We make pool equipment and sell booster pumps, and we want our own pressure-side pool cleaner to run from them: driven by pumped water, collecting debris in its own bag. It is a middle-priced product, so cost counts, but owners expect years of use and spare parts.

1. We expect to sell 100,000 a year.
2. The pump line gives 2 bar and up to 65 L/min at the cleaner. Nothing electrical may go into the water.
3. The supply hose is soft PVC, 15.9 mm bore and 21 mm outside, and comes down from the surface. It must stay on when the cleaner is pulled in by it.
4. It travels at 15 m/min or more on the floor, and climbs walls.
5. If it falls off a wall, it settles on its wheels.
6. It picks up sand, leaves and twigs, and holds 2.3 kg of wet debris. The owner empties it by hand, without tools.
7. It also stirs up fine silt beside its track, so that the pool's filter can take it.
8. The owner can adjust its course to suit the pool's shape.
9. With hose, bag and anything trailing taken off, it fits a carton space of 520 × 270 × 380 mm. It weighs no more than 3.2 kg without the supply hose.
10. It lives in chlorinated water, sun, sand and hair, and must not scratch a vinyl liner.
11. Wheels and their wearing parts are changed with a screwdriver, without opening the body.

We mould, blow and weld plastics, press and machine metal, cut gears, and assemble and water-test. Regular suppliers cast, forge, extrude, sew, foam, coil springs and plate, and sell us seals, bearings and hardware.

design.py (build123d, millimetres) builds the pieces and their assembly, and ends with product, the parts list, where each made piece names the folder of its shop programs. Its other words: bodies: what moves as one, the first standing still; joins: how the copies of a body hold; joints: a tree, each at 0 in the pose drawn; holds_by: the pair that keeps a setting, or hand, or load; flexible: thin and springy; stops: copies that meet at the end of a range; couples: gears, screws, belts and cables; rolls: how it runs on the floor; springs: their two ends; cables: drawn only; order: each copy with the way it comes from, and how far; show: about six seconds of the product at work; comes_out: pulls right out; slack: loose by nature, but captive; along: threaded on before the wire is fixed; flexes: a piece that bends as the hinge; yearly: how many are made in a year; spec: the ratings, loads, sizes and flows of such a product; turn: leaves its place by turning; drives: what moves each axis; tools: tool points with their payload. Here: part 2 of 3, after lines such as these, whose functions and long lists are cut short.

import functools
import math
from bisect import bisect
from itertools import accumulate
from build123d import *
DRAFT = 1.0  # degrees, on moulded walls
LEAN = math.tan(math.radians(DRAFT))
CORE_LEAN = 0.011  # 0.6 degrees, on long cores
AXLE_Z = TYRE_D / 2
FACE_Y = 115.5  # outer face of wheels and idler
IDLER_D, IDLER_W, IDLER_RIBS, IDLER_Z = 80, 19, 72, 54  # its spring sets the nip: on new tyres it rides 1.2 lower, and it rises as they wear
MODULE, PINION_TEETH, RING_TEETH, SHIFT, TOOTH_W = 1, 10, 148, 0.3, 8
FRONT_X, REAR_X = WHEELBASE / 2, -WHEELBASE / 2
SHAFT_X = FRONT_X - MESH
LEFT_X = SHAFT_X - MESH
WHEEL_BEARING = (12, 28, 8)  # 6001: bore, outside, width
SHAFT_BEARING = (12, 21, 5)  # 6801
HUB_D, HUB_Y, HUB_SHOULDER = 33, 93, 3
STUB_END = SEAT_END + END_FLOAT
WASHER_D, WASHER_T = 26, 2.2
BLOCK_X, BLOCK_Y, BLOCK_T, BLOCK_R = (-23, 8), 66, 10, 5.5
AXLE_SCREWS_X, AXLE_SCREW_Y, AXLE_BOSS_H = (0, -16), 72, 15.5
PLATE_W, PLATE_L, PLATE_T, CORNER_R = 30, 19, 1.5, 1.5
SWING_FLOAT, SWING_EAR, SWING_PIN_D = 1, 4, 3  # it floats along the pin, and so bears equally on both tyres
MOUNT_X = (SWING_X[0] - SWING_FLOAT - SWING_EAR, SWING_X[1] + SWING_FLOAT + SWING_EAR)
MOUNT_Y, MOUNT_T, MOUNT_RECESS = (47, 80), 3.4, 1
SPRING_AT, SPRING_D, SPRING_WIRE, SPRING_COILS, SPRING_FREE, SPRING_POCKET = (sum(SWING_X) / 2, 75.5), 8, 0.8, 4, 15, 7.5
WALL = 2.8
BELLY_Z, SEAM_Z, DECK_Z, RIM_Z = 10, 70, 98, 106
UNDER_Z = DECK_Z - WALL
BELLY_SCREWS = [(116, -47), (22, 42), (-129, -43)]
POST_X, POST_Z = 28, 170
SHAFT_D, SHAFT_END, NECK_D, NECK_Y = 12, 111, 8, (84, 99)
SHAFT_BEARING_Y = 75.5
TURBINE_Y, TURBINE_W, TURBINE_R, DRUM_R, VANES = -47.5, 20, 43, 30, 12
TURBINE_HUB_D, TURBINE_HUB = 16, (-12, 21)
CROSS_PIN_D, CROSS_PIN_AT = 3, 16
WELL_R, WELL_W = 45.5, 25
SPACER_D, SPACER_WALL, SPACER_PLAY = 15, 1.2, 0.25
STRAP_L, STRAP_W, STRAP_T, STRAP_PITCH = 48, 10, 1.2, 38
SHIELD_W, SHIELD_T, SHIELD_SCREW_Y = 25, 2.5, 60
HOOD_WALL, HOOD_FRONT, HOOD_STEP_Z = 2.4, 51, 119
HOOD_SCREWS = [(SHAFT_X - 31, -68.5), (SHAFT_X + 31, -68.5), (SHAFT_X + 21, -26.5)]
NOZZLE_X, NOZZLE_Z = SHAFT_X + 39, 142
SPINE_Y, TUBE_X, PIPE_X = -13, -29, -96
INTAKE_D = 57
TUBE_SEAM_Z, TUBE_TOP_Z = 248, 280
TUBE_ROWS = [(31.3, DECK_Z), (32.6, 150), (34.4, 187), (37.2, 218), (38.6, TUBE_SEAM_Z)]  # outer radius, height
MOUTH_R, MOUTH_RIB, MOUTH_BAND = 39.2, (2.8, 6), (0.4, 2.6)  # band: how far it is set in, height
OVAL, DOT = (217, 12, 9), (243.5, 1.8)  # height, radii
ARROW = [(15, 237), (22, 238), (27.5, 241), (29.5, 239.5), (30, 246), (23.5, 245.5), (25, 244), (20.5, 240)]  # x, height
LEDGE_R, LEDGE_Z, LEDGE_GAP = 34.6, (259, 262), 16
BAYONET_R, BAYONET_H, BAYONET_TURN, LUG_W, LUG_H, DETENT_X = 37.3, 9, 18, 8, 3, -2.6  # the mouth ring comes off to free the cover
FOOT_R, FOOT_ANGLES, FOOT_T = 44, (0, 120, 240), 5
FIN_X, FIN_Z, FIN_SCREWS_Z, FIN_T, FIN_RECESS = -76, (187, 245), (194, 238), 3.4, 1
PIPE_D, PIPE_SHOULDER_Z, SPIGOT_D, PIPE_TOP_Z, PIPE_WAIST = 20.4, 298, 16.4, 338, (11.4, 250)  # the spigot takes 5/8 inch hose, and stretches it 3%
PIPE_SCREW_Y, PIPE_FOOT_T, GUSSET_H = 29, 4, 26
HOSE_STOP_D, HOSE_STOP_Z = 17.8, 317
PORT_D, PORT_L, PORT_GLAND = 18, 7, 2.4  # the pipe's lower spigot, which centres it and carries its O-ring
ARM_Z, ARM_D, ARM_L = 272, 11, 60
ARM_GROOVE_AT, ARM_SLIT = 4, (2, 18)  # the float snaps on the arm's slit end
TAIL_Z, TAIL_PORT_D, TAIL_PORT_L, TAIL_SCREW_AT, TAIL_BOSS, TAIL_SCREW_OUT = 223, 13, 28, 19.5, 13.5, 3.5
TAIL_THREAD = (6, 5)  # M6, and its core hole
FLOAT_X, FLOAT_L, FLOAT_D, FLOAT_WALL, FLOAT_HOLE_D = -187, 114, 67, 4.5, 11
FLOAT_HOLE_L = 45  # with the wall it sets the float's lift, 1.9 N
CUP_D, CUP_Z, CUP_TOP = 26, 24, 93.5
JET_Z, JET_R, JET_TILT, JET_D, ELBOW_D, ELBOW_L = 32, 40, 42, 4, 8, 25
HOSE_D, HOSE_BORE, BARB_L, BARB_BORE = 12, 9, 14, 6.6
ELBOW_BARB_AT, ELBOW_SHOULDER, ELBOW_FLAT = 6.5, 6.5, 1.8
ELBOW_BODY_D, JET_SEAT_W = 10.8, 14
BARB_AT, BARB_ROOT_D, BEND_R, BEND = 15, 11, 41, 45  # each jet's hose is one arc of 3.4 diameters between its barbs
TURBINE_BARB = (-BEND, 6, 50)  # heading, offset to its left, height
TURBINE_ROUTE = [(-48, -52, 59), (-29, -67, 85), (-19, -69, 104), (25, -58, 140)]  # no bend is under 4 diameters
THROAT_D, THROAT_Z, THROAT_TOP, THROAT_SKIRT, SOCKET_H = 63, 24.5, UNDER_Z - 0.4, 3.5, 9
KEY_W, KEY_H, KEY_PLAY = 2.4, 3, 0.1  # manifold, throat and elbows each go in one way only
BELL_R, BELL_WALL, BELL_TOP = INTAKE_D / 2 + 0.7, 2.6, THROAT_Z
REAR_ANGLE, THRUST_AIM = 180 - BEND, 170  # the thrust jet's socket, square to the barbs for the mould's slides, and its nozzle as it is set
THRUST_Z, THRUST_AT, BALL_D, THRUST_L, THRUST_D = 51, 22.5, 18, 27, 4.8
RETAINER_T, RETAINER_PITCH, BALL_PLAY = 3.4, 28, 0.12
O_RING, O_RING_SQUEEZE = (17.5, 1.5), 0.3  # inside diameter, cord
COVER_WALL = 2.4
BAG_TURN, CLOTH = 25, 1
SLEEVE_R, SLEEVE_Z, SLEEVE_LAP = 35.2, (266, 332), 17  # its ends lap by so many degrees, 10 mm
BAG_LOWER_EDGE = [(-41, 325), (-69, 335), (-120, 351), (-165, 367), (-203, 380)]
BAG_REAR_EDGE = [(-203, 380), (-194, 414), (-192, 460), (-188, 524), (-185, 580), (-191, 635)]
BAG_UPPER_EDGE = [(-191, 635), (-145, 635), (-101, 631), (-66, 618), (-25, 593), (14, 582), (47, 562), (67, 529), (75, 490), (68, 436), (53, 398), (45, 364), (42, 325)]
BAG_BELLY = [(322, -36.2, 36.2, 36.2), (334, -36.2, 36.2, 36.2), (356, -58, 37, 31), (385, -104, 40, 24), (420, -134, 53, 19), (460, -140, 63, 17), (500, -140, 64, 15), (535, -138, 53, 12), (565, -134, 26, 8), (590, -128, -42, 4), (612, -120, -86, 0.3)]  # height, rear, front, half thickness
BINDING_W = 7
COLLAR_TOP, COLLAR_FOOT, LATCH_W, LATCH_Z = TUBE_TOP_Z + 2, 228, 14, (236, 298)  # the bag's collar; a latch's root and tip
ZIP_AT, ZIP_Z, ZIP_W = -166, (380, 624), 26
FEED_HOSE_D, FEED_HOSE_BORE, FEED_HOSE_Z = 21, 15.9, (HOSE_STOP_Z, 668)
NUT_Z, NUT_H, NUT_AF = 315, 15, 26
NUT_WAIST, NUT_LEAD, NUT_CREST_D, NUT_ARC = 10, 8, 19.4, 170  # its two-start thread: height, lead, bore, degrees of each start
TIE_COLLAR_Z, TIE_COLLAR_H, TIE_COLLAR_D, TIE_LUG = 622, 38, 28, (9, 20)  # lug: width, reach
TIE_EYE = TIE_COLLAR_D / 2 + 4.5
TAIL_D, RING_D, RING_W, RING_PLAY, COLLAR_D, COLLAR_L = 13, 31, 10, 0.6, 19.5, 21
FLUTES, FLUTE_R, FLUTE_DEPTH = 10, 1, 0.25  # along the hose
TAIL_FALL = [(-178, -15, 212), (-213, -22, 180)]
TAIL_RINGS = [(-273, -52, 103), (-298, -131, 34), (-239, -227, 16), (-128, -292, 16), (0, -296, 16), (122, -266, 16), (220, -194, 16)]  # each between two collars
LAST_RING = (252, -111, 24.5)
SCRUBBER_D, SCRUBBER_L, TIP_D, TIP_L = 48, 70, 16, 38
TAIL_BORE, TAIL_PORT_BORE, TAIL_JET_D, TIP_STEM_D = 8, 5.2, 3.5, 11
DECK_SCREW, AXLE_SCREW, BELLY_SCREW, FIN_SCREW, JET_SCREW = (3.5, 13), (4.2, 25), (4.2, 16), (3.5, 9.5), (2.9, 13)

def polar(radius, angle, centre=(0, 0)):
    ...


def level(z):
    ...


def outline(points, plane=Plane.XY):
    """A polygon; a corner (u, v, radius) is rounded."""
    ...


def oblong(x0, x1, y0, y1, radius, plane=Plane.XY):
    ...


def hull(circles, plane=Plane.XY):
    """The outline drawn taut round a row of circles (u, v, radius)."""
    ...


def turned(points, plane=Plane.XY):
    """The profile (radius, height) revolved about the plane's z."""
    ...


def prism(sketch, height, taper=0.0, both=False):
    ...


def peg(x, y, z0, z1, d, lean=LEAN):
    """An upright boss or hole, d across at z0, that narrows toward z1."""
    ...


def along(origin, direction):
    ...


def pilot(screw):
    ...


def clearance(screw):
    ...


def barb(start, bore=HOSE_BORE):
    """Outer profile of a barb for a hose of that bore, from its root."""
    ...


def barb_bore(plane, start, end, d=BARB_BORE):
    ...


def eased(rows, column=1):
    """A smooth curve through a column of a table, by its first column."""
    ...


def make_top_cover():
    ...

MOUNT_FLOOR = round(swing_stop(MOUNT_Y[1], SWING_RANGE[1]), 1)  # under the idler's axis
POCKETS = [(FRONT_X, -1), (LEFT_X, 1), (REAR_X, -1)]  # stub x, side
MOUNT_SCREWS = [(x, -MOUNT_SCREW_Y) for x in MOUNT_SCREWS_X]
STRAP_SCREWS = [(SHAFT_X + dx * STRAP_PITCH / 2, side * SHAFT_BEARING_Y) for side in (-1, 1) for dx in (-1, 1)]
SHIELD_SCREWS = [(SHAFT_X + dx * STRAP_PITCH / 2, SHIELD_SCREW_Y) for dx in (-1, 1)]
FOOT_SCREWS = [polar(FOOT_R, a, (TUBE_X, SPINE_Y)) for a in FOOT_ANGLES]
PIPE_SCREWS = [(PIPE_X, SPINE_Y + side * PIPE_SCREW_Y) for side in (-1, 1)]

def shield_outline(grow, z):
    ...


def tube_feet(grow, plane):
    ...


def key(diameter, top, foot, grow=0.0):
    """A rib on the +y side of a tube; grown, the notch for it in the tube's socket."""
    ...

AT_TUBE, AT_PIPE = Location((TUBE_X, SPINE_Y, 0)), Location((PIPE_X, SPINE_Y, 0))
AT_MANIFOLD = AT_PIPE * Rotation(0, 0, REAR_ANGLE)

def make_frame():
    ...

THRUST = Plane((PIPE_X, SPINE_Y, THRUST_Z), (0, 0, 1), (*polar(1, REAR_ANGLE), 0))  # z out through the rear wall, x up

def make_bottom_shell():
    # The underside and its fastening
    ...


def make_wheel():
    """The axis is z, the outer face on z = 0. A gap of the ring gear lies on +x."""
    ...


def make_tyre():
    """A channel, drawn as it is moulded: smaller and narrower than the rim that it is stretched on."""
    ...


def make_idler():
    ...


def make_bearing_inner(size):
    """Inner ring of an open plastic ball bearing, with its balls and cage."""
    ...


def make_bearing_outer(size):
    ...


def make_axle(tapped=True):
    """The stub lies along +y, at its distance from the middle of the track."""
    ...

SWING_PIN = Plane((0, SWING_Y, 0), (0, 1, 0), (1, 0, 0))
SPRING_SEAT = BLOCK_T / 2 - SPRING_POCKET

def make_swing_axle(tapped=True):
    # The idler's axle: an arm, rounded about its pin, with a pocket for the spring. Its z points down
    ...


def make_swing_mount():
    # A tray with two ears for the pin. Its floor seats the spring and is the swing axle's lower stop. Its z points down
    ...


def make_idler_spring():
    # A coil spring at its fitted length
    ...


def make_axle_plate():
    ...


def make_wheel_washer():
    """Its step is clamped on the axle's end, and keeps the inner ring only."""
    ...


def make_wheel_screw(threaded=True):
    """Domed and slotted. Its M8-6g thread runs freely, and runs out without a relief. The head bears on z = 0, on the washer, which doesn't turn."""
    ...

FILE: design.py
def make_turbine():
    # Twelve vanes on a drum; the axis is z
    half, lean, hub_r, (z0, z1) = TURBINE_W / 2, TURBINE_W / 2 * LEAN, TURBINE_HUB_D / 2, TURBINE_HUB
    with BuildPart() as turbine:
        add(turned([(0, z0), (hub_r, z0), (hub_r + 0.3, -1.2), (DRUM_R - 2.4, -1.2), (DRUM_R - 2.4 + lean, -half), (DRUM_R - lean, -half), (DRUM_R, 0),
                    (DRUM_R - lean, half), (DRUM_R - 2.4 + lean, half), (DRUM_R - 2.4, 1.2), (hub_r + 0.3, 1.2), (hub_r, z1), (0, z1)]))
        with BuildSketch(mode=Mode.PRIVATE) as vanes:
            with PolarLocations((DRUM_R - 1.5 + TURBINE_R) / 2, VANES):
                Rectangle(TURBINE_R - DRUM_R + 1.5, 2.6)
        add(prism(vanes.sketch, half, DRAFT, both=True))
        r = SHAFT_D / 2 + 0.12
        add(turned([(0, z0), (r + 0.5, z0), (r + 0.15, z0 + 0.5), (r, 0), (r + 0.2, z1 - 0.5), (r + 0.6, z1), (0, z1)]), mode=Mode.SUBTRACT)
        with Locations((0, 0, CROSS_PIN_AT)):
            Cylinder(CROSS_PIN_D / 2, 2 * TURBINE_HUB_D, rotation=(0, 90, 0), mode=Mode.SUBTRACT)
    return turbine.part


SPACER_END = SHAFT_BEARING_Y - SHAFT_BEARING[2] / 2 - SPACER_PLAY
SPACERS = [(-SPACER_END, TURBINE_Y + TURBINE_HUB[0] - SPACER_PLAY), (TURBINE_Y + TURBINE_HUB[1] + SPACER_PLAY, SPACER_END)]


def make_spacer(which):
    with BuildPart() as spacer:
        with BuildSketch():
            Circle(SPACER_D / 2)
            Circle(SPACER_D / 2 - SPACER_WALL, mode=Mode.SUBTRACT)
        extrude(amount=SPACERS[which][1] - SPACERS[which][0])
    return spacer.part


STRAP_HOLES = [(side * STRAP_PITCH / 2, 0) for side in (-1, 1)]


def make_bearing_strap():
    with BuildPart() as strap:
        with BuildSketch():
            RectangleRounded(STRAP_L, STRAP_W, CORNER_R)
            with Locations(*STRAP_HOLES):
                Circle(clearance(DECK_SCREW) / 2, mode=Mode.SUBTRACT)
        extrude(amount=STRAP_T)
    return strap.part


def make_shaft_shield():
    with BuildPart() as shield:
        extrude(shield_outline(0, 0), SHIELD_T)
        add([peg(x, y, -1, 4, clearance(DECK_SCREW), 0) for x, y in SHIELD_SCREWS], mode=Mode.SUBTRACT)
    return shield.part


def hood(inset):
    """The turbine cover as one solid: a barrel over the wheel and a box for the nozzle."""
    r, half = WELL_R + HOOD_WALL - inset, WELL_W / 2 + HOOD_WALL - inset
    front, base = SHAFT_X + HOOD_FRONT - inset, DECK_Z - bool(inset)
    with BuildPart() as solid:
        with BuildSketch(Plane.XZ):
            with Locations((SHAFT_X, AXLE_Z)):
                Circle(r)
            add(outline([(SHAFT_X, base - 2), (front + 0.1, base - 2), (front - 0.4, HOOD_STEP_Z - inset), (SHAFT_X, HOOD_STEP_Z - inset)]))
        extrude(amount=100)
        extrude(oblong(0, 120, TURBINE_Y - half, TURBINE_Y + half, 1, level(base)), 50, taper=DRAFT, mode=Mode.INTERSECT)
    return solid.part


NOZZLE = Plane((NOZZLE_X, TURBINE_Y, NOZZLE_Z), (-1, 0, 0), (0, 0, -1))  # the turbine's elbow: z along its nozzle, x along its barb


def elbow_key(grow=0.0):
    """The rib on an elbow's stem, opposite its barb; grown, the notch for it."""
    half, reach = KEY_W / 2 + grow, ELBOW_BODY_D / 2 - 0.2 + 20 * grow
    return prism(oblong(-reach, -ELBOW_D / 2 + 0.8, -half, half, 0.3, level(ELBOW_SHOULDER - 0.5)), KEY_H + 0.5 + grow)


def make_turbine_cover():
    with BuildPart() as cover:
        add(hood(0))
        for x, y in HOOD_SCREWS:  # ears
            extrude(hull([(x, y, 5), (x, TURBINE_Y, 5)], level(DECK_Z)), HOOD_WALL)
        add(peg(NOZZLE_X, TURBINE_Y, HOOD_STEP_Z - 1, NOZZLE_Z - ELBOW_SHOULDER, ELBOW_D + 5.6))
        add([hood(HOOD_WALL), peg(NOZZLE_X, TURBINE_Y, NOZZLE_Z, DECK_Z + 8, ELBOW_D + 0.55, CORE_LEAN)], mode=Mode.SUBTRACT)
        add(NOZZLE.location * elbow_key(KEY_PLAY), mode=Mode.SUBTRACT)
        add([peg(x, y, DECK_Z - 1, DECK_Z + 3, clearance(DECK_SCREW), 0) for x, y in HOOD_SCREWS], mode=Mode.SUBTRACT)
    return cover.part


# ---------------------------------------------------------------- vacuum tube, feed pipe and float (each about its own upright axis)

def tube_skin(inset, z0=DECK_Z, z1=TUBE_SEAM_Z):
    """The vacuum tube's flaring outside, set in by a wall, as a solid."""
    rows = [(r - inset, z) for r, z in TUBE_ROWS]
    with BuildPart() as solid:
        with BuildSketch(Plane.XZ):
            with BuildLine():
                cone = Line(*rows[:2])
                Spline(*rows[1:], tangents=[cone % 1, (0.03, 1)])
                Polyline(rows[-1], *([(rows[-1][0] + 0.1, z1)] if z1 > TUBE_SEAM_Z else []), (0, z1), (0, z0), *([(rows[0][0], z0)] if z0 < DECK_Z else []), rows[0])
            make_face()
        revolve(axis=Axis.Z)
    return solid.part


def fin_pocket():
    """The hollow of the tube's fin, round its two screw bosses."""
    x, (z0, z1), (low, high), flare = FIN_X - TUBE_X, FIN_Z, FIN_SCREWS_Z, eased([row[::-1] for row in TUBE_ROWS])
    rim, boss = 2.2, 3.5
    lower, upper = ([(x - 8 + rim, edge, 0.9), (x - boss, edge, 0.8), (x - boss, reach, 3), (x + boss, reach, 3), (x + boss, edge, 0.8), (-0.5 - flare(edge), edge, 0.8)]
                    for edge, reach in ((z0 + rim, low + boss), (z1 - rim, high - boss)))
    return outline([*lower, (-0.5 - flare(sum(FIN_Z) / 2), sum(FIN_Z) / 2), *upper[::-1]], Plane.XZ)


def detent(side, radius, z0, z1):
    return peg(side * DETENT_X, side * (BAYONET_R + 0.45), z0, z1, 2 * radius)


def make_vacuum_tube():
    fin_x, (z0, z1), top = FIN_X - TUBE_X, FIN_Z, TUBE_SEAM_Z + BAYONET_H
    with BuildPart() as fin:  # a slab, cored from the side that the feed pipe's fin hides
        extrude(oblong(fin_x - 8, -30, z0, z1, 4, Plane.XZ), -10, taper=DRAFT)
        extrude(fin_pocket(), -7.5, taper=DRAFT, mode=Mode.SUBTRACT)
        add([turned([(0, 0), (pilot(FIN_SCREW) / 2, 0), (pilot(FIN_SCREW) / 2, 8), (0, 8)], along((fin_x, 0, z), (0, 1, 0))) for z in FIN_SCREWS_Z], mode=Mode.SUBTRACT)
    with BuildPart() as feet:
        extrude(tube_feet(0, level(DECK_Z)), FOOT_T + 1)
        roof = [(-50, DECK_Z - 1), (50, DECK_Z - 1), (50, DECK_Z + FOOT_T - 50 * CORE_LEAN), (0, DECK_Z + FOOT_T), (-50, DECK_Z + FOOT_T - 50 * CORE_LEAN)]
        extrude(outline(roof, Plane.YZ), 60, both=True, mode=Mode.INTERSECT)
    with BuildPart() as relief:  # on each side a raised oval, and a dot between two arrows under the ring
        with BuildSketch(Plane.XZ):
            with Locations((0, OVAL[0])):
                Ellipse(*OVAL[1:])
            with Locations((0, DOT[0])):
                Circle(DOT[1])
            add([outline([(side * x, z) for x, z in ARROW]) for side in (1, -1)])
        extrude(amount=50, both=True)
        add(tube_skin(-0.6), mode=Mode.INTERSECT)
    with BuildPart() as tube:
        add([tube_skin(0), fin.part, feet.part, relief.part])
        add(peg(0, 0, TUBE_SEAM_Z - 1, top, 2 * BAYONET_R, 0))
        add(tube_skin(TUBE_ROWS[0][0] - INTAKE_D / 2, DECK_Z - 1, top + 1), mode=Mode.SUBTRACT)
        # The bayonet's two slots, each with a notch for its detent
        stop, low = LUG_W / 2 + 0.3, TUBE_SEAM_Z + LUG_H + 0.25
        slot = [(stop, TUBE_SEAM_Z), (stop, low), (-6.6, low), (-6.6, top + 1), (-16.2, top + 1), (-16.2, TUBE_SEAM_Z)]
        for side in (1, -1):
            extrude(outline([(side * x, z) for x, z in slot], Plane.XZ), 45, dir=(0, side, 0), mode=Mode.SUBTRACT)
            add(detent(side, 1.15, low - 1, top + 1), mode=Mode.SUBTRACT)
        add([peg(*polar(FOOT_R, a), DECK_Z - 1, DECK_Z + 5, clearance(DECK_SCREW), 0) for a in FOOT_ANGLES], mode=Mode.SUBTRACT)
    return tube.part


def ledge_gaps():
    """Two channels down the mouth ring, through which the mould forms the bayonet's lugs."""
    z = TUBE_SEAM_Z + LUG_H
    with BuildPart() as gaps:
        add(peg(0, 0, TUBE_TOP_Z + 1, z, 2 * BAYONET_R + 1.5, CORE_LEAN))
        extrude(oblong(-LEDGE_GAP / 2, LEDGE_GAP / 2, -45, 45, 1, level(z)), TUBE_TOP_Z + 1 - z, taper=-DRAFT, mode=Mode.INTERSECT)
    return gaps.part


def make_mouth_ring():
    # The bag collar latches under its ledge, between pegs that keep it from turning
    skirt, inner, (z0, z1), roof = BAYONET_R + 0.2, MOUTH_R - 2.7, LEDGE_Z, TUBE_SEAM_Z + BAYONET_H + 0.3
    band, step = MOUTH_R - MOUTH_BAND[0], TUBE_SEAM_Z + MOUTH_BAND[1]
    with BuildPart() as lugs:
        add(turned([(BAYONET_R - 1.3, TUBE_SEAM_Z + 0.3), (skirt + 0.6, TUBE_SEAM_Z + 0.3), (skirt + 0.6, TUBE_SEAM_Z + LUG_H), (BAYONET_R - 1.3, TUBE_SEAM_Z + LUG_H)]))
        extrude(oblong(-LUG_W / 2, LUG_W / 2, -45, 45, 1, level(TUBE_SEAM_Z)), LUG_H, mode=Mode.INTERSECT)
    with BuildPart() as ring:
        add(turned([(skirt + 0.2, TUBE_SEAM_Z), (band - 0.3, TUBE_SEAM_Z), (band, TUBE_SEAM_Z + 0.4), (band, step), (MOUTH_R - 0.05, step + 0.2), (MOUTH_R + 0.27, TUBE_TOP_Z - 0.6), (MOUTH_R - 0.1, TUBE_TOP_Z), (inner + 0.8, TUBE_TOP_Z), (inner + 0.25, TUBE_TOP_Z - 0.6),
                    (inner, z1), (LEDGE_R + 0.5, z1), (LEDGE_R, z1 - 0.6), (LEDGE_R, z0), (inner - 0.1, z0), (inner, roof), (skirt, roof)]))
        extrude(oblong(-MOUTH_R - MOUTH_RIB[0], 1 - MOUTH_R, -MOUTH_RIB[1] / 2, MOUTH_RIB[1] / 2, 1, level(TUBE_TOP_Z - 0.6)), step + 1 - TUBE_TOP_Z, taper=0.6)
        add([peg(x * (LEDGE_R + 0.7), y * (LATCH_W / 2 + 1), z0 + 1, roof, 2.4) for x in (1, -1) for y in (1, -1)])
        add(ledge_gaps(), mode=Mode.SUBTRACT)
        add([lugs.part, *(detent(side, 0.97, TUBE_SEAM_Z + LUG_H - 1, roof) for side in (1, -1))])
    return ring.part


def backward(z):
    return Plane((0, 0, z), (0, 0, 1), (-1, 0, 0))


TAIL_SCREW = Plane((-TAIL_SCREW_AT, 0, TAIL_Z), (1, 0, 0), (0, -1, 0))


def pipe_foot(plane):
    return hull([(0, -PIPE_SCREW_Y, 6), (0, 0, 13), (0, PIPE_SCREW_Y, 6)], plane)


def arm_radius(from_end):
    return ARM_D / 2 + from_end * CORE_LEAN


def pipe_bore():
    """It widens from its waist to both ends."""
    r, z, end = PIPE_WAIST[0] / 2, PIPE_WAIST[1], DECK_Z - PORT_L
    return turned([(0, end), (r + (z - end) * CORE_LEAN * 0.9, end), (r, z), (r + (PIPE_TOP_Z - z) * CORE_LEAN * 0.8, PIPE_TOP_Z), (0, PIPE_TOP_Z)])


def make_feed_pipe(tapped=True):
    r, stop, spigot, top, end = PIPE_D / 2, HOSE_STOP_D / 2, SPIGOT_D / 2, PIPE_TOP_Z, DECK_Z - PORT_L
    fin_x, reach = FIN_X - PIPE_X, PIPE_SCREW_Y + 7
    with BuildPart() as foot:
        extrude(pipe_foot(level(DECK_Z)), PIPE_FOOT_T + 1)
        roof = [(-reach, DECK_Z - 1), (reach, DECK_Z - 1), (reach, DECK_Z + PIPE_FOOT_T - reach * CORE_LEAN), (0, DECK_Z + PIPE_FOOT_T), (-reach, DECK_Z + PIPE_FOOT_T - reach * CORE_LEAN)]
        extrude(outline(roof, Plane.YZ), 20, both=True, mode=Mode.INTERSECT)
    with BuildPart() as gussets:
        toe = PIPE_SCREW_Y - 4
        extrude(outline([(-toe, DECK_Z + 2), (toe, DECK_Z + 2), (toe, DECK_Z + PIPE_FOOT_T + 1), (8, DECK_Z + GUSSET_H), (-8, DECK_Z + GUSSET_H), (-toe, DECK_Z + PIPE_FOOT_T + 1)], Plane.YZ), 3, both=True)
        extrude(outline([(1.8, 0), (1.3, reach), (-1.3, reach), (-1.8, 0), (-1.3, -reach), (1.3, -reach)], level(DECK_Z)), GUSSET_H, mode=Mode.INTERSECT)
    with BuildPart() as pipe:
        lower = [(0, end), (PORT_D / 2 - 0.6, end), (PORT_D / 2 - 0.07, end + 1), (PORT_D / 2, DECK_Z)]
        upper = [(stop, PIPE_SHOULDER_Z), (stop, HOSE_STOP_Z), (spigot, HOSE_STOP_Z), (spigot, top - 8), (spigot + 0.6, top - 7.5), (spigot - 0.4, top), (0, top)]
        add(turned([*lower, (r + 0.4, DECK_Z), (r - 0.4, PIPE_SHOULDER_Z - 0.4), *upper]))
        add([foot.part, gussets.part])
        extrude(outline([(8, FIN_Z[0]), (fin_x + 6, FIN_Z[0], 5), (fin_x + 6, FIN_Z[1], 5), (8, FIN_Z[1])], Plane.XZ), FIN_T)
        # The float's arm, with its gusset
        arm = [(ARM_L - 5, 0), (ARM_GROOVE_AT + 1.6, 0), (ARM_GROOVE_AT + 0.8, 0.45), (ARM_GROOVE_AT - 0.5, 0.45), (ARM_GROOVE_AT - 0.9, 0), (1.6, 0), (0, 0.8)]
        add(turned([(0, 5), *((arm_radius(at) - depth, ARM_L - at) for at, depth in arm), (0, ARM_L)], backward(ARM_Z)))
        extrude(oblong(-ARM_L - 2, ARM_SLIT[1] - ARM_L, ARM_Z - ARM_SLIT[0] / 2, ARM_Z + ARM_SLIT[0] / 2, 0.9, Plane.XZ), ARM_D, both=True, taper=-DRAFT, mode=Mode.SUBTRACT)
        extrude(outline([(-8, ARM_Z - 14), (-8, ARM_Z + 14), (-10, ARM_Z + 14), (-12, ARM_Z + 6, 6), (-21, ARM_Z + 4), (-21, ARM_Z - 4), (-12, ARM_Z - 6, 6), (-10, ARM_Z - 14)], Plane.XZ), 1.3, both=True)
        # The tail's port, and the boss of its throttle screw
        add(turned([(0, 5), (TAIL_PORT_D / 2, 5), (TAIL_PORT_D / 2, TAIL_PORT_L - 0.6), *barb(TAIL_PORT_L, TAIL_BORE), (0, TAIL_PORT_L + BARB_L)], backward(TAIL_Z)))
        add(turned([(0, -8), (5.3, -8), (5.5, 0), (5.3, TAIL_BOSS), (0, TAIL_BOSS)], TAIL_SCREW))
        # Bores
        add(pipe_bore(), mode=Mode.SUBTRACT)
        add(barb_bore(backward(TAIL_Z), 3, TAIL_PORT_L + BARB_L, TAIL_PORT_BORE), mode=Mode.SUBTRACT)
        add(turned([(0, 11), (2.2, 11), (2.7, ARM_L), (0, ARM_L)], backward(ARM_Z)), mode=Mode.SUBTRACT)
        thread, core = (d / 2 for d in TAIL_THREAD)
        hole = [(0, -6), (core, -4.5), (core, -3), (thread, -3), (thread, TAIL_BOSS)] if tapped else [(0, 0), (core - 0.2, 0), (core, TAIL_BOSS)]
        add(turned([*hole, (0, TAIL_BOSS)], TAIL_SCREW), mode=Mode.SUBTRACT)
        add([peg(0, side * PIPE_SCREW_Y, DECK_Z - 1, DECK_Z + 5, clearance(DECK_SCREW), 0) for side in (-1, 1)], mode=Mode.SUBTRACT)
        with Locations(*[along((fin_x, -FIN_T, z), (0, -1, 0)) for z in FIN_SCREWS_Z]):
            CounterBoreHole(clearance(FIN_SCREW) / 2, FIN_SCREW[0] + 0.2, FIN_RECESS, FIN_T + 1)
    return pipe.part


def float_dome(inset):
    """Half of the float, from its seam on z = 0 to its flat end."""
    r, length = FLOAT_D / 2 - inset, FLOAT_L / 2 - inset
    side = [(r * f, length * t) for f, t in ((1, 0), (0.972, 0.25), (0.895, 0.5), (0.745, 0.75), (0.56, 0.91), (0.32, 1))]
    with BuildPart() as dome:
        with BuildSketch(Plane.XZ):
            with BuildLine():
                Spline(*side, tangents=[(-0.03, 1), (-1, 0.35)])
                Polyline(side[-1], (0, length), (0, 0), side[0])
            make_face()
        revolve(axis=Axis.Z)
    return dome.part


FLOAT_SOCKET = FLOAT_L / 2 - (PIPE_X - ARM_L - FLOAT_X)  # how deep the arm goes in


def float_half():
    # The halves are butt-welded on a hot plate, so each ends in one flat land, 5 wide, with nothing standing proud of it.
    # The welder's nests hold them by the seam's flange. The 0.5 that melts off each land is not taken off
    r = FLOAT_D / 2
    with BuildPart() as half:
        add(float_dome(0))
        add(turned([(r - 1, 0), (r + 0.7, 0), (r + 0.7, 0.6), (r - 1, 2.6)]))  # the raised seam
        add(float_dome(FLOAT_WALL), mode=Mode.SUBTRACT)
    return half.part


def make_float_front():
    end = FLOAT_L / 2
    socket = [(-1, 0.04), (ARM_GROOVE_AT - 0.7, 0.04), (ARM_GROOVE_AT - 0.3, 0.3), (ARM_GROOVE_AT + 0.3, 0.3), (ARM_GROOVE_AT + 1.2, 0.04), (FLOAT_SOCKET - 1, 0.04), (FLOAT_SOCKET, -0.8)]  # from the arm's end, how tight
    with BuildPart() as half:
        add(float_half())
        add(peg(0, 0, end - 1, end - FLOAT_SOCKET - FLOAT_WALL - 1, ARM_D + 8))
        add(turned([(0, end - FLOAT_SOCKET - 1), *((arm_radius(at) - tight, end - FLOAT_SOCKET + at) for at, tight in socket), (0, end)]), mode=Mode.SUBTRACT)
    return half.part


def tail_hole(grow=0.0):
    r, end = FLOAT_HOLE_D / 2 + grow, FLOAT_L / 2
    floor = end - FLOAT_HOLE_L - grow
    return turned([(0, floor), (r - FLOAT_HOLE_L * LEAN, floor, 1.5 + grow), (r, end - 1.2), (r + 1.2, end), (0, end)])


def make_float_rear():
    with BuildPart() as half:
        add(float_half())
        add(tail_hole(FLOAT_WALL - 0.5) & float_dome(FLOAT_WALL / 2))
        add(tail_hole(), mode=Mode.SUBTRACT)
    return half.part


# ---------------------------------------------------------------- water ways under the deck

def jet_bend(side):
    """Where a jet's hose leaves the manifold's barb, and where it meets the elbow's."""
    end = Vector(TUBE_X - ELBOW_BARB_AT - BARB_L, SPINE_Y + side * JET_R, JET_Z)
    return end + Vector(polar(BEND_R, side * (90 + BEND), (0, -side * BEND_R))), end


JET_BARB_ASIDE = (jet_bend(1)[0] - AT_PIPE.position).dot(Vector(polar(1, BEND + 90)))
BARBS = [(BEND, JET_BARB_ASIDE, JET_Z), (-BEND, -JET_BARB_ASIDE, JET_Z), TURBINE_BARB]  # left jet, right jet, turbine


def barb_plane(heading, aside, z):
    """On the manifold; each barb points the way that its hose goes."""
    angle = heading - REAR_ANGLE
    return Plane((*polar(aside, angle + 90), z), (0, 0, 1), (*polar(1, angle), 0))


def under_turbine_barb():
    """The strip of the mould that reaches up to the turbine's barb."""
    half = BARB_ROOT_D / 2 + 0.2
    return prism(outline([(0, -half), (JET_Z - TURBINE_BARB[2], -half), (JET_Z - TURBINE_BARB[2], half), (0, half)], barb_plane(*TURBINE_BARB)), 100)


def retainer_outline(plane):
    return hull([(-RETAINER_PITCH / 2, 0, 4.2), (0, 0, BALL_D / 2 + 3.2), (RETAINER_PITCH / 2, 0, 4.2)], plane)


THRUST_SOCKET = Plane((0, 0, THRUST_Z), (0, 0, 1), (1, 0, 0))


def thrust_port():
    return turned([(0, 4), (7.6, 4), (7.8, THRUST_AT), (0, THRUST_AT)], THRUST_SOCKET)


def make_manifold():
    """A cup under the feed pipe, with three barbs, and the thrust jet's socket along x."""
    r, root, socket, lean = CUP_D / 2, BARB_ROOT_D / 2, THRUST_SOCKET, (CUP_TOP - JET_Z) * CORE_LEAN
    with BuildPart() as manifold:
        add(turned([(0, CUP_Z), (r + lean - 0.15, CUP_Z, 3), (r + lean, JET_Z), (r, CUP_TOP - 0.8), (r - 0.6, CUP_TOP), (0, CUP_TOP)]))
        add(key(CUP_D, CUP_TOP - SOCKET_H + KEY_H, JET_Z))
        add(peg(0, 0, CUP_TOP, CUP_Z, CUP_D + 2 * lean + 2, CORE_LEAN) & under_turbine_barb())  # a pad with its draft the other way
        add([turned([(0, 2), (root, 2), (root, BARB_AT - 0.4), *barb(BARB_AT), (0, BARB_AT + BARB_L)], barb_plane(*at)) for at in BARBS])
        extrude(oblong(0, JET_BARB_ASIDE + 0.5, -r, -r / 2, 0.3, level(JET_Z)), root + 0.1)  # fills the corner behind the left barb, which no slide reaches
        add(turned([(0, 2), (BALL_D / 2 + 3.4, 2), (BALL_D / 2 + 3.2, THRUST_AT), (0, THRUST_AT)], socket))
        add([turned([(0, 8), (3.8, 8), (3.5, THRUST_AT), (0, THRUST_AT)], socket.shift_origin(socket.from_local_coords((side * RETAINER_PITCH / 2, 0)))) for side in (-1, 1)])
        add(turned([(0, CUP_Z + 2.6), (r - 2 - lean, CUP_Z + 2.6, 1), (r - 2, CUP_TOP), (0, CUP_TOP)]), mode=Mode.SUBTRACT)
        add([*(barb_bore(barb_plane(*at), 3, BARB_AT + BARB_L) for at in BARBS), thrust_port()], mode=Mode.SUBTRACT)
        with Locations(socket.offset(THRUST_AT)):
            Sphere(BALL_D / 2 + BALL_PLAY, mode=Mode.SUBTRACT)
            Cylinder(BALL_D / 2 + O_RING[1] - O_RING_SQUEEZE, 2 * (O_RING[1] + 0.4), mode=Mode.SUBTRACT)  # the O-ring's rebate
            with GridLocations(RETAINER_PITCH, 1, 2, 1):
                Cylinder(pilot(JET_SCREW) / 2, 2 * (JET_SCREW[1] - RETAINER_T + 0.6), mode=Mode.SUBTRACT)
    return manifold.part


def make_thrust_jet():
    """A ball with a nozzle along z."""
    with BuildPart() as jet:
        Sphere(BALL_D / 2)
        add(turned([(0, 0), (3.65, 0), (3.38, THRUST_L), (0, THRUST_L)]))
        add(turned([(0, -BALL_D), (5.1, -BALL_D), (4.9, 0.5), (THRUST_D / 2 + 0.2, 7), (THRUST_D / 2, THRUST_L), (0, THRUST_L)]), mode=Mode.SUBTRACT)
    return jet.part


def make_jet_retainer():
    """It shuts the ball and its O-ring in."""
    with BuildPart() as retainer:
        extrude(retainer_outline(Plane.XY), RETAINER_T, taper=2)
        Sphere(BALL_D / 2 + BALL_PLAY, mode=Mode.SUBTRACT)
        with GridLocations(RETAINER_PITCH, 1, 2, 1):
            Cylinder(clearance(JET_SCREW) / 2, 20, mode=Mode.SUBTRACT)
    return retainer.part


def jet_plane(side):
    """A venturi jet's elbow, from the tube's axis: z along the nozzle, x along the barb."""
    tilt = math.radians(JET_TILT)
    return Plane((0, side * JET_R, JET_Z), (-1, 0, 0), (0, -side * math.sin(tilt), math.cos(tilt)))


def throat_bore():
    return turned([(0, THROAT_Z), (BELL_R, THROAT_Z), (INTAKE_D / 2, THROAT_TOP), (0, THROAT_TOP)])


def jet_seat(side):
    """A shelf on the throat, square to a jet, with a brace behind it: the elbow's shoulder lands on it, and the key in its notch."""
    half, z = JET_SEAT_W / 2, ELBOW_SHOULDER
    section = [(-half - 1, z), (half, z, 0.8), (half, ELBOW_L), (half - 2.4, ELBOW_L), (half - 2.4, z + KEY_H - 0.2), (-half - 1, z + KEY_H - 0.2)]
    with BuildPart() as seat:
        add(prism(outline([(-side * p[0], *p[1:]) for p in section], Plane.YZ), half, DRAFT, both=True))
        add(elbow_key(KEY_PLAY), mode=Mode.SUBTRACT)
    return jet_plane(side).location * seat.part


def make_throat(drilled=True):
    """The intake under the deck, with a seat for each venturi jet. It is shut in between the frame and the bottom shell's bell, and comes out for new hoses."""
    r, skirt, hem = THROAT_D / 2, BELL_R + BELL_WALL + 0.3, THROAT_Z - THROAT_SKIRT
    with BuildPart() as throat:
        add(turned([(0, THROAT_Z), (skirt, THROAT_Z), (skirt + 0.6, hem), (skirt + 2.3, hem), (skirt + 2.3, THROAT_Z + 0.6), (r, THROAT_Z + 2.8), (r, THROAT_TOP - 0.8), (r - 0.6, THROAT_TOP), (0, THROAT_TOP)]))
        add([jet_seat(1), jet_seat(-1), key(THROAT_D, UNDER_Z - SOCKET_H + KEY_H, UNDER_Z - SOCKET_H - KEY_H)])
        add(throat_bore(), mode=Mode.SUBTRACT)
        if drilled:
            add([jet_plane(side).location * peg(0, 0, ELBOW_SHOULDER - 1, ELBOW_L, ELBOW_D, 0) for side in (-1, 1)], mode=Mode.SUBTRACT)
    return throat.part


ELBOW_BARB = Plane((0, 0, 0), (0, 0, 1), (1, 0, 0))


def elbow_bore():
    """The barb's bore; it ends in a flat, on which the nozzle's bore stands."""
    with BuildPart() as bore:
        add(barb_bore(ELBOW_BARB, -2.5, ELBOW_BARB_AT + BARB_L))
        extrude(oblong(-4, 2.6, -4, 4, 0.5, level(ELBOW_FLAT)), 3, mode=Mode.SUBTRACT)
    return bore.part

def make_jet_elbow():
    """A barb along x and a nozzle along z: the two venturi jets and the turbine's jet."""
    r, body = ELBOW_D / 2 - 0.05, ELBOW_BODY_D / 2
    with BuildPart() as elbow:
        add(turned([(0, -body), (body, -body, 3), (body, ELBOW_SHOULDER - 0.1), (r, ELBOW_SHOULDER), (r, ELBOW_L - 4), (r - 0.6, ELBOW_L), (0, ELBOW_L)]))
        add(turned([(0, 0), (barb(0)[0][0], 0), *barb(ELBOW_BARB_AT)[1:], (0, ELBOW_BARB_AT + BARB_L)], ELBOW_BARB))
        add(elbow_key())
        add(elbow_bore(), mode=Mode.SUBTRACT)
        add(turned([(0, ELBOW_FLAT), (JET_D / 2 - 0.05, ELBOW_FLAT), (JET_D / 2 + 0.17, ELBOW_L), (0, ELBOW_L)]), mode=Mode.SUBTRACT)
    return elbow.part


# ---------------------------------------------------------------- hoses and the tail

def curve(points, way_in, way_out):
    points = [*map(Vector, points)]
    run = [0, *accumulate((b - a).length for a, b in zip(points, points[1:]))]
    return Edge.make_spline(points, [Vector(way_in), Vector(way_out)], parameters=run, scale=False)


def hose_path(start, way_in, through, end, way_out):
    """Straight over the barb at each end, and a smooth curve between."""
    points = [Vector(start) + Vector(way_in) * BARB_L, *through, Vector(end) - Vector(way_out) * BARB_L]
    return Wire([Edge.make_line(start, points[0]), curve(points, way_in, way_out), Edge.make_line(points[-1], end)])


def make_hose(path, outside, bore, flutes=0):
    with BuildPart() as hose:
        with BuildSketch(along(path @ 0, path % 0)):
            Circle(outside / 2)
            Circle(bore / 2, mode=Mode.SUBTRACT)
            if flutes:
                with PolarLocations(outside / 2 + FLUTE_R - FLUTE_DEPTH, flutes):
                    Circle(FLUTE_R, mode=Mode.SUBTRACT)
        sweep(path=path)
    return hose.part


def from_manifold(which):
    root = Plane(AT_MANIFOLD * barb_plane(*BARBS[which]).offset(BARB_AT + 0.5).location)
    return root.origin, root.z_dir


def jet_tube_path(side):
    (start, way), (a, b) = from_manifold(0 if side > 0 else 1), jet_bend(side)
    return Wire([Edge.make_line(start, a), Edge.make_tangent_arc(a, way, b), Edge.make_line(b, b + Vector(BARB_L, 0, 0))])


def turbine_tube_path():
    return hose_path(*from_manifold(2), TURBINE_ROUTE, (NOZZLE_X - ELBOW_BARB_AT, TURBINE_Y, NOZZLE_Z), (1, 0, 0))


TAIL_START = Vector(PIPE_X - TAIL_PORT_L - 0.5, SPINE_Y, TAIL_Z)
TAIL_WAY = Vector(-0.03, 1, 0).normalized()  # where the tail's end points
TAIL_END = Vector(LAST_RING) - TAIL_WAY * (RING_W / 2)


def ring_planes():
    """z runs down the tail."""
    points = [*map(Vector, (TAIL_FALL[-1], *TAIL_RINGS, LAST_RING))]
    return [along(b, (b - a).normalized() * (c - b).length + (c - b).normalized() * (b - a).length) for a, b, c in zip(points, points[1:], points[2:])]


@functools.cache
def tail_path():
    """Straight over the barbs and through each pair of collars, and a smooth curve between."""
    half = RING_W / 2 + RING_PLAY + COLLAR_L + 0.5
    ends = [(TAIL_START, TAIL_START - Vector(BARB_L, 0, 0)), *((p.offset(-half).origin, p.offset(half).origin) for p in ring_planes()), (TAIL_END - TAIL_WAY * (COLLAR_L + 1), TAIL_END)]
    straights = [Edge.make_line(*pair) for pair in ends]
    return Wire(straights + [curve([a @ 1, *(TAIL_FALL if k == 0 else []), b @ 0], a % 1, b % 0) for k, (a, b) in enumerate(zip(straights, straights[1:]))])


def make_wear_ring():
    r, bore, half = RING_D / 2, TAIL_D / 2 + 0.4, RING_W / 2
    return turned([(bore, -half + 1, 1), (r, -half, 4), (r, half, 4), (bore, half - 1, 1)])


def make_tail_collar():
    """It grips the hose; its square end faces the ring."""
    r, bore = COLLAR_D / 2, TAIL_D / 2 - 0.3
    return turned([(bore + 0.7, 0), (r, 0, 0.8), (r - 0.2, COLLAR_L - 4, 9), (bore + 1.2, COLLAR_L), (bore, COLLAR_L), (bore + 0.2, 0.6)])


def tip_bore():
    end = RING_W + TIP_L
    return turned([(0, -BARB_L), (TAIL_PORT_BORE / 2 + 0.1, -BARB_L), (TAIL_JET_D / 2 + 0.4, end - 4), (TAIL_JET_D / 2, end - 2.5), (TAIL_JET_D / 2, end), (0, end)])


def make_tail_tip():
    # A barb under the last collar, a seat for the last ring, three barbs for the scrubber, and the jet at its end
    r, stem, seat, end = TIP_D / 2, TIP_STEM_D / 2, TAIL_D / 2 + 0.6, RING_W + TIP_L
    teeth = [p for z in (end - 26, end - 16, end - 6) for p in ((stem, z - 0.2), (stem + 0.8, z), (stem + 0.8, z + 0.5), (stem, z + 3))]
    with BuildPart() as tip:
        add(turned([(0, -BARB_L), *((radius, -z) for radius, z in barb(0, TAIL_BORE)[::-1]), (seat - 0.6, 0), (seat, 1), (seat, RING_W), (r, RING_W), (r, RING_W + 1.5), (stem, RING_W + 2), *teeth, (stem, end), (0, end)]))
        add(tip_bore(), mode=Mode.SUBTRACT)
    return tip.part


def make_scrubber():
    """It is stretched over the tip; its bore opens out beyond the jet."""
    r, bore = SCRUBBER_D / 2, TIP_STEM_D / 2 - 0.6
    return turned([(bore, 0), (r, 0, 8), (r, SCRUBBER_L, 8), (TIP_D / 2 + 1, SCRUBBER_L), (bore, TIP_L - 2)])


def make_tail_clamp():
    """A ratchet clamp, closed; its jaws stand on +x."""
    r = TAIL_D / 2
    with BuildPart() as clamp:
        with BuildSketch():
            Circle(r + 1.8)
            add(oblong(r - 1, r + 11, -7, 7, 1.5))
            Circle(r - 0.2, mode=Mode.SUBTRACT)
            add(oblong(r + 4, r + 5, -8, 4, 0.3), mode=Mode.SUBTRACT)
        extrude(amount=3, both=True)
    return clamp.part


def make_cable_tie():
    """3.6 x 140, drawn tight round a tube along z; its head stands on +x."""
    r = HOSE_D / 2 - 0.1
    with BuildPart() as tie:
        with BuildSketch():
            Circle(r + 1.2)
            Circle(r, mode=Mode.SUBTRACT)
        extrude(amount=1.8, both=True)
        with Locations((r + 0.2 + 2.3, 0, 0)):
            Box(4.6, 6.4, 6.2)
    return tie.part


def make_feed_hose():
    """The last length of the supply hose."""
    return make_hose(Wire([Edge.make_line((0, 0, FEED_HOSE_Z[0]), (0, 0, FEED_HOSE_Z[1]))]), FEED_HOSE_D, FEED_HOSE_BORE)


def nut_turn(section, arc):
    """A section (radius, height above the thread's crest) swept along both starts of the nut's thread."""
    rise = NUT_LEAD * arc / 360
    foot = NUT_WAIST - rise / 2
    with BuildPart() as start:
        with BuildLine() as helix:
            Helix(NUT_LEAD, rise, NUT_CREST_D / 2, (0, 0, foot))
        sweep(outline([(r, foot + z) for r, z in section], Plane.XZ), helix.line, is_frenet=True)
    return [Rotation(0, 0, turn - arc / 2) * start.part for turn in (0, 180)]


def make_hose_nut():
    # It waits on the pipe's shoulder and is screwed up onto the hose, which it squeezes behind the spigot's barb.
    # Its buttress thread bites 0.8 into the hose; each start is under half a turn, so that two plain pins form it
    waist, crest = FEED_HOSE_D / 2 - 0.1, NUT_CREST_D / 2
    bore = [(waist + 0.2, 0), (waist, NUT_WAIST), (waist + 0.06, NUT_H - 1.5), (waist + 0.9, NUT_H)]
    with BuildPart() as nut:
        with BuildSketch():
            RegularPolygon(NUT_AF / 2, 8, major_radius=False, rotation=22.5)
        extrude(amount=NUT_H, taper=DRAFT)
        add(turned([(0, 0), *bore, (0, NUT_H)]), mode=Mode.SUBTRACT)
        add(nut_turn([(crest, -0.25), (crest, 0.25), (crest + 1.2, 1.45), (crest + 1.2, -0.45)], NUT_ARC))
    return nut.part


def lug_core(grow=0.0):
    half = TIE_LUG[0] / 2 - 2.4 + grow
    return prism(oblong(-half, half, TIE_COLLAR_D / 2 + 0.3 - grow, TIE_LUG[1] - 2.4 + grow, 1, level(TIE_COLLAR_H)), -TIE_COLLAR_H, 0.6)


def make_tie_collar():
    """It grips the feed hose. The bag's tie hangs in its eye, and it is slid along by its lug."""
    r, top, (width, reach) = FEED_HOSE_D / 2, level(TIE_COLLAR_H), TIE_LUG
    with BuildPart() as collar:
        add(peg(0, 0, TIE_COLLAR_H, 0, TIE_COLLAR_D, CORE_LEAN))
        extrude(oblong(-width / 2, width / 2, 8, reach, 2, top), -TIE_COLLAR_H, taper=0.6)
        extrude(hull([(8, 0, 7), (TIE_EYE, 0, 5.5)], top), -3)
        add(turned([(0, 0), (r + 0.5, 0), (r - 0.25, 1.5), (r + 0.15, TIE_COLLAR_H), (0, TIE_COLLAR_H)]), mode=Mode.SUBTRACT)
        add([lug_core(), peg(TIE_EYE, 0, TIE_COLLAR_H - 4, TIE_COLLAR_H + 1, 5, 0)], mode=Mode.SUBTRACT)
    return collar.part


# ---------------------------------------------------------------- bag (x along it from the tube's axis, its seam on y = 0)

def latch_slits():
    z0, z1 = LATCH_Z[0], LATCH_Z[1] + 1
    return [prism(outline([(x - 0.8, z0, 0.7), (x + 0.8, z0, 0.7), (x + 1.4, z1), (x - 1.4, z1)], Plane.XZ), SLEEVE_R + 2, both=True) for x in (-LATCH_W / 2 - 1, LATCH_W / 2 + 1)]


def make_bag_collar():
    # Four lugs rest on the mouth ring's ledge, and two latches snap under it. Their tips stand 18 above the ring, inside the
    # cloth neck: a pinch of 5 on each frees the bag
    r, (z0, z1), tip = SLEEVE_R - CLOTH, LEDGE_Z, LATCH_Z[1]
    with BuildPart() as latches:
        add(turned([(r - 1, z0 - 6), (r - 0.1, z0 - 6), (LEDGE_R + 0.7, z0 - 1), (LEDGE_R + 0.7, z0 - 0.1), (r - 1, z0 - 0.1)]))
        extrude(oblong(-LATCH_W / 2 + 1, LATCH_W / 2 - 1, -40, 40, 1, level(z0)), -10, taper=DRAFT, mode=Mode.INTERSECT)
    with BuildPart() as lugs:
        add(turned([(r - 1, z1), (LEDGE_R + 1.6, z1), (LEDGE_R + 1.6, z1 + 2.5), (r - 1, z1 + 2.5)]))
        with BuildSketch(level(z1)):
            with PolarLocations(r, 4, 45):
                Rectangle(10, 10)
        extrude(amount=3, mode=Mode.INTERSECT)
    with BuildPart() as collar:
        add(turned([(r - 2.6, COLLAR_FOOT), (r - 1, COLLAR_FOOT), (r - 0.25, COLLAR_FOOT + 2), (r + 0.1, z1), (r - 0.28, tip), (r - 1.88, tip)]))
        add([prism(oblong(*span, -40, 40, 1, level(COLLAR_TOP)), tip + 1 - COLLAR_TOP) for span in ((-40, -LATCH_W / 2 - 1), (LATCH_W / 2 + 1, 40))], mode=Mode.SUBTRACT)
        add([latches.part, lugs.part])
        add(latch_slits(), mode=Mode.SUBTRACT)
    return collar.part


SLEEVE_STEP = 0.26 * CLOTH
SLEEVE_ARCS = [(SLEEVE_STEP, SLEEVE_R - CLOTH - SLEEVE_STEP, 180), (-SLEEVE_STEP, SLEEVE_R - CLOTH + SLEEVE_STEP, 180 + SLEEVE_LAP)]  # centre x, inner radius, degrees


def make_bag_neck():
    """A strip of coated cloth, rolled, lapped and sewn up the back."""
    with BuildPart() as neck:
        for (x, r, arc), start in zip(SLEEVE_ARCS, (180, 0)):
            section = [(r, SLEEVE_Z[0]), (r + CLOTH, SLEEVE_Z[0]), (r + CLOTH, SLEEVE_Z[1]), (r, SLEEVE_Z[1])]
            revolve(outline(section, Plane((x, 0, 0), polar(1, start), polar(1, start - 90))), Axis((x, 0, 0), (0, 0, -1)), arc)
    return neck.part


def bag_edges():
    return [Edge.make_spline([Vector(x, 0, z) for x, z in edge]) for edge in (BAG_LOWER_EDGE, BAG_REAR_EDGE, BAG_UPPER_EDGE)]


def bag_outline():
    return Face(Wire([*bag_edges(), Edge.make_line(*(Vector(x, 0, z) for x, z in (BAG_UPPER_EDGE[-1], BAG_LOWER_EDGE[0])))]))


@functools.cache
def bag_belly(inset):
    """The swell of one panel toward +y: round at the neck, and a lens above it."""
    rear, front, depth = (eased(BAG_BELLY, k) for k in (1, 2, 3))
    z0, z1, sections = BAG_BELLY[0][0], BAG_BELLY[-1][0], []
    for k in range(37):
        z = z0 + (z1 - z0) * k / 36
        lens = min(max((z - SLEEVE_Z[1]) / 36, 0), 1)
        middle, half = (rear(z) + front(z)) / 2, (front(z) - rear(z)) / 2

        def point(t):
            c, s = math.cos(t), math.sin(t)
            flare = 3.5 * (1 - lens) * c * math.exp(-8 * s)  # the cloth doesn't crease at the seam
            return Vector(middle + flare + half * (c + 0.16 * lens * s * s), (1 - lens) * depth(z) * s + lens * ((depth(z) + 1.5) * s * abs(s) ** 0.6 - 1.5), z)
        turns = [math.pi / 2 + (math.pi / 2 + 0.04) * math.sin(1.1 * (i / 12 - 1)) / math.sin(1.1) for i in range(25)]
        points = [point(t) + Vector(0, 0, 1).cross(point(t + 0.03) - point(t - 0.03)).normalized() * inset for t in turns]
        base = [Vector(p.X, -6 - inset, z) for p in (points[-1], points[0])]
        sections.append(Wire([Edge.make_spline(points, parameters=list(range(25))), *(Edge.make_line(a, b) for a, b in zip([points[-1], *base], [*base, points[0]]))]))
    return Solid.make_loft(sections)


def behind_zip(opening=False):
    """What lies behind the right panel's edge; with opening, less the gap that the zip closes."""
    with BuildSketch(Plane.XZ) as sketch:
        add(oblong(ZIP_AT - 60, ZIP_AT + 2, ZIP_Z[0] - 40, ZIP_Z[1] + 40, 1))
        if opening:
            add(oblong(ZIP_AT - 2, ZIP_AT + 8, ZIP_Z[0] + 8, ZIP_Z[1] - 8, 2), mode=Mode.SUBTRACT)
    return prism(sketch.sketch, 3, both=True)


def make_bag_strip():
    """The flat strip of the right side, behind the zip."""
    with BuildPart() as strip:
        extrude(bag_outline(), CLOTH, dir=(0, -1, 0))
        add(behind_zip(opening=True), mode=Mode.INTERSECT)
    return strip.part


def make_bag_panel(zipped=False):
    """The left panel; the right one is its mirror image, and ends at the zip."""
    with BuildPart() as panel:
        extrude(bag_outline(), CLOTH, dir=(0, 1, 0))
        with BuildPart(mode=Mode.PRIVATE) as swell:
            add(bag_belly(0))
            extrude(bag_outline(), 50, dir=(0, 1, 0), mode=Mode.INTERSECT)
        add(swell.part)
        add(bag_belly(CLOTH), mode=Mode.SUBTRACT)
        if zipped:
            add(behind_zip(), mode=Mode.SUBTRACT)
            mirror(about=Plane.XZ, mode=Mode.REPLACE)
    return panel.part


def make_binding():
    """Tape folded over the bag's edge."""
    def band(inner, outer):
        rows = []
        for edge, after in zip(edges := bag_edges(), edges[1:] + [None]):
            for k in range(bool(rows), 25):
                way = edge % (k / 24)
                if k == 24 and after:  # a mitre
                    way = (way + after % 0) / (1 + way.dot(after % 0))
                rows.append((edge @ (k / 24), Vector(way.Z, 0, -way.X)))
        lines = [[p + n * d for p, n in rows] for d in (inner, outer)]
        curves = [Edge.make_spline([line[k + i] for i in (0, *range(2, 23, 2), 24)]) for line in lines for k in (0, 24, 48)]
        return Face(Wire([*curves, *(Edge.make_line(lines[0][k], lines[1][k]) for k in (0, -1))]))
    with BuildPart() as tape:
        extrude(band(BINDING_W - 2, -0.7), CLOTH + 0.6, dir=(0, 1, 0), both=True)
        extrude(bag_outline(), CLOTH, dir=(0, 1, 0), both=True, mode=Mode.SUBTRACT)
    return tape.part


def make_zip():
    """Tape, teeth, slider and pull, on the right panel."""
    face, (z0, z1) = Plane.XZ.offset(CLOTH), ZIP_Z
    with BuildPart() as zipper:
        extrude(oblong(ZIP_AT - ZIP_W / 2, ZIP_AT + ZIP_W / 2, z0, z1, 1, face), 0.7)
        with BuildSketch(face.offset(0.7)):
            with Locations(*[(ZIP_AT + (-1) ** k, z) for k, z in enumerate(range(z0 + 20, z1 - 5, 3))]):
                Rectangle(4.5, 2.4)
        extrude(amount=1.5)
        extrude(oblong(ZIP_AT - 5, ZIP_AT + 5, z0 + 4, z0 + 18, 3, face.offset(0.7)), 3.5)
        with BuildSketch(face.offset(3)):
            add(oblong(ZIP_AT - 3.5, ZIP_AT + 3.5, z0 - 20, z0 + 8, 2))
            add(oblong(ZIP_AT - 2, ZIP_AT + 2, z0 - 18, z0 - 13, 1), mode=Mode.SUBTRACT)
        extrude(amount=1.6)
    return zipper.part


# ---------------------------------------------------------------- standard parts

def make_pan_screw(size, tapping=True):
    d, length = size
    head, high, tip = (1.9 * d, 0.83 * d, 0.8 * d) if tapping else (2 * d, 0.775 * d, 0.12 * d)
    with BuildPart() as screw:
        add(turned([(0, -length), (d * (0.1 if tapping else 0.39), -length), (d / 2, tip - length), (d / 2, 0), (head / 2, 0), (head / 2, high, 0.5 * high), (0, high)]))
        with BuildSketch(level(high)):
            Rectangle(0.55 * head, 0.22 * d)
            Rectangle(0.22 * d, 0.55 * head)
        extrude(amount=-0.55 * high, mode=Mode.SUBTRACT)
    return screw.part


def make_tail_screw():
    """ISO 4762 M6x16."""
    with BuildPart() as screw:
        add(turned([(0, -16), (2.4, -16), (3, -15.4), (3, 0), (5, 0), (5, 5.4), (4.5, 6), (0, 6)]))
        with BuildSketch(level(6)):
            RegularPolygon(2.5, 6, major_radius=False)
        extrude(amount=-3.3, mode=Mode.SUBTRACT)
    return screw.part


def make_o_ring():
    bore, cord = O_RING
    with BuildPart() as ring:
        Torus((bore + cord) / 2, cord / 2)
    return ring.part


def make_insert():
    return turned([(2, 0), (2.5, 0), (2.5, -8), (2, -8)])


def make_swing_pin():
    r, (x0, x1) = SWING_PIN_D / 2, MOUNT_X
    return turned([(0, x0), (r - 0.3, x0), (r, x0 + 0.3), (r, x1 - 0.3), (r - 0.3, x1), (0, x1)])


def make_cross_pin():
    """Slotted spring pin, 3 x 16, about its middle."""
    r = CROSS_PIN_D / 2
    with BuildPart() as pin:
        add(turned([(r - 0.6, -8), (r - 0.3, -8), (r, -7.4), (r, 7.4), (r - 0.3, 8), (r - 0.6, 8)]))
        with Locations((0, -r, 0)):
            Box(0.36, 2 * r, 16, mode=Mode.SUBTRACT)
    return pin.part


# ---------------------------------------------------------------- places

def spot(x, y, z):
    return Location((x, y, z))


def from_below(x, y, z):
    return Location((x, y, z), (180, 0, 0))


def on_axle(x, side, z, y=FACE_Y, turn=0.0):
    """z points outward along an axle, at y from the middle of the track."""
    return Plane((x, side * y, z), (1, 0, 0), (0, side, 0)).location * Rotation(0, 0, turn)


def axle_place(x, side, z):
    return Location((x, 0, z), (0 if side > 0 else 180, 0, 0))


def on_hose(path, distance, head):
    """A tie or clamp on a hose, so far from its start (or, if negative, its end)."""
    u = distance / path.length % 1
    return Plane(path @ u, head, path % u).location


TOOTH = 360 / RING_TEETH
HUBS = [(FRONT_X, -1, AXLE_Z), (LEFT_X, 1, AXLE_Z), (REAR_X, -1, AXLE_Z), (0, -1, IDLER_Z)]  # front, left, rear, idler
WHEEL_TURNS, IDLER_TURN = (-3 * TOOTH, 0, 20 * TOOTH), 50
SEATS = (HUB_Y, HUB_Y + WHEEL_BEARING[2] + HUB_SHOULDER)
AT_SWING = axle_place(*HUBS[3])
AT_BAG = AT_TUBE * Rotation(0, 0, BAG_TURN)
AT_SHAFT = on_axle(SHAFT_X, 1, AXLE_Z, 0)
AT_TIE_COLLAR = spot(PIPE_X, SPINE_Y, TIE_COLLAR_Z) * Rotation(0, 0, BAG_TURN - 90)
BALL_AT, AIM = THRUST.offset(THRUST_AT).origin, Vector(polar(1, THRUST_AIM))
PLATE_Z = AXLE_Z + BLOCK_T / 2

if __name__ == "__main__":
    wheel, tyre, axle, plate, strap = make_wheel(), make_tyre(), make_axle(), make_axle_plate(), make_bearing_strap()
    washer, wheel_screw, elbow, tie, ring, collar = make_wheel_washer(), make_wheel_screw(), make_jet_elbow(), make_cable_tie(), make_wear_ring(), make_tail_collar()
    wheel_inner, wheel_outer, shaft_inner, shaft_outer = (make(size) for size in (WHEEL_BEARING, SHAFT_BEARING) for make in (make_bearing_inner, make_bearing_outer))
    deck_screw, axle_screw, belly_screw, fin_screw, jet_screw = map(make_pan_screw, (DECK_SCREW, AXLE_SCREW, BELLY_SCREW, FIN_SCREW, JET_SCREW))
    o_ring = make_o_ring()
    left_path, right_path, turbine_path = jet_tube_path(1), jet_tube_path(-1), turbine_tube_path()
    deck_seats = [(STRAP_SCREWS, STRAP_T), (SHIELD_SCREWS, SHIELD_T), (HOOD_SCREWS, HOOD_WALL)]
    deck_seats += [([p], FOOT_T - max(abs(p[1] - SPINE_Y) - 3, 0) * CORE_LEAN) for p in FOOT_SCREWS] + [(PIPE_SCREWS, PIPE_FOOT_T - (PIPE_SCREW_Y - 3) * CORE_LEAN)]
    assembly = Compound(children=[
        Location() * make_frame(),  # Frame-1
        Location() * make_bottom_shell(),  # Bottom shell-1
        Location() * make_top_cover(),  # Top cover-1
        spot(POST_X, SPINE_Y, POST_Z) * make_insert(),  # Post insert-1
        spot(POST_X, SPINE_Y, POST_Z + COVER_WALL) * make_pan_screw((4, 10), tapping=False),  # Cover screw-1
        *[from_below(x, y, SEAM_Z - WALL) * belly_screw for x, y in BELLY_SCREWS],  # Belly screw
        *[from_below(x, y, IDLER_Z - MOUNT_FLOOR - MOUNT_T) * belly_screw for x, y in MOUNT_SCREWS],  # Belly screw
        *[on_axle(*at, turn=turn) * wheel for at, turn in zip(HUBS, WHEEL_TURNS)],  # Wheel
        *[on_axle(*at) * tyre for at in HUBS[:3]],  # Tyre
        on_axle(*HUBS[3], turn=IDLER_TURN) * make_idler(),  # Idler-1
        *[on_axle(*at, y) * wheel_inner for at in HUBS for y in SEATS],  # Wheel bearing inner
        *[on_axle(*at, y) * wheel_outer for at in HUBS for y in SEATS],  # Wheel bearing outer
        *[on_axle(*at, STUB_END) * washer for at in HUBS],  # Wheel washer
        *[on_axle(*at, STUB_END + WASHER_T, 70 + 25 * k) * wheel_screw for k, at in enumerate(HUBS)],  # Wheel screw
        *[axle_place(*at) * axle for at in HUBS[:3]],  # Axle
        AT_SWING * make_swing_axle(),  # Swing axle-1
        AT_SWING * make_swing_mount(),  # Swing mount-1
        AT_SWING * SWING_PIN.location * make_swing_pin(),  # Swing pin-1
        AT_SWING * spot(*SPRING_AT, SPRING_SEAT) * make_idler_spring(),  # Idler spring-1
        *[Location((x + sum(AXLE_SCREWS_X) / 2, side * (BLOCK_Y + PLATE_L / 2), PLATE_Z), (0, 0, 90 - 90 * side)) * plate for x, side in POCKETS],  # Axle plate
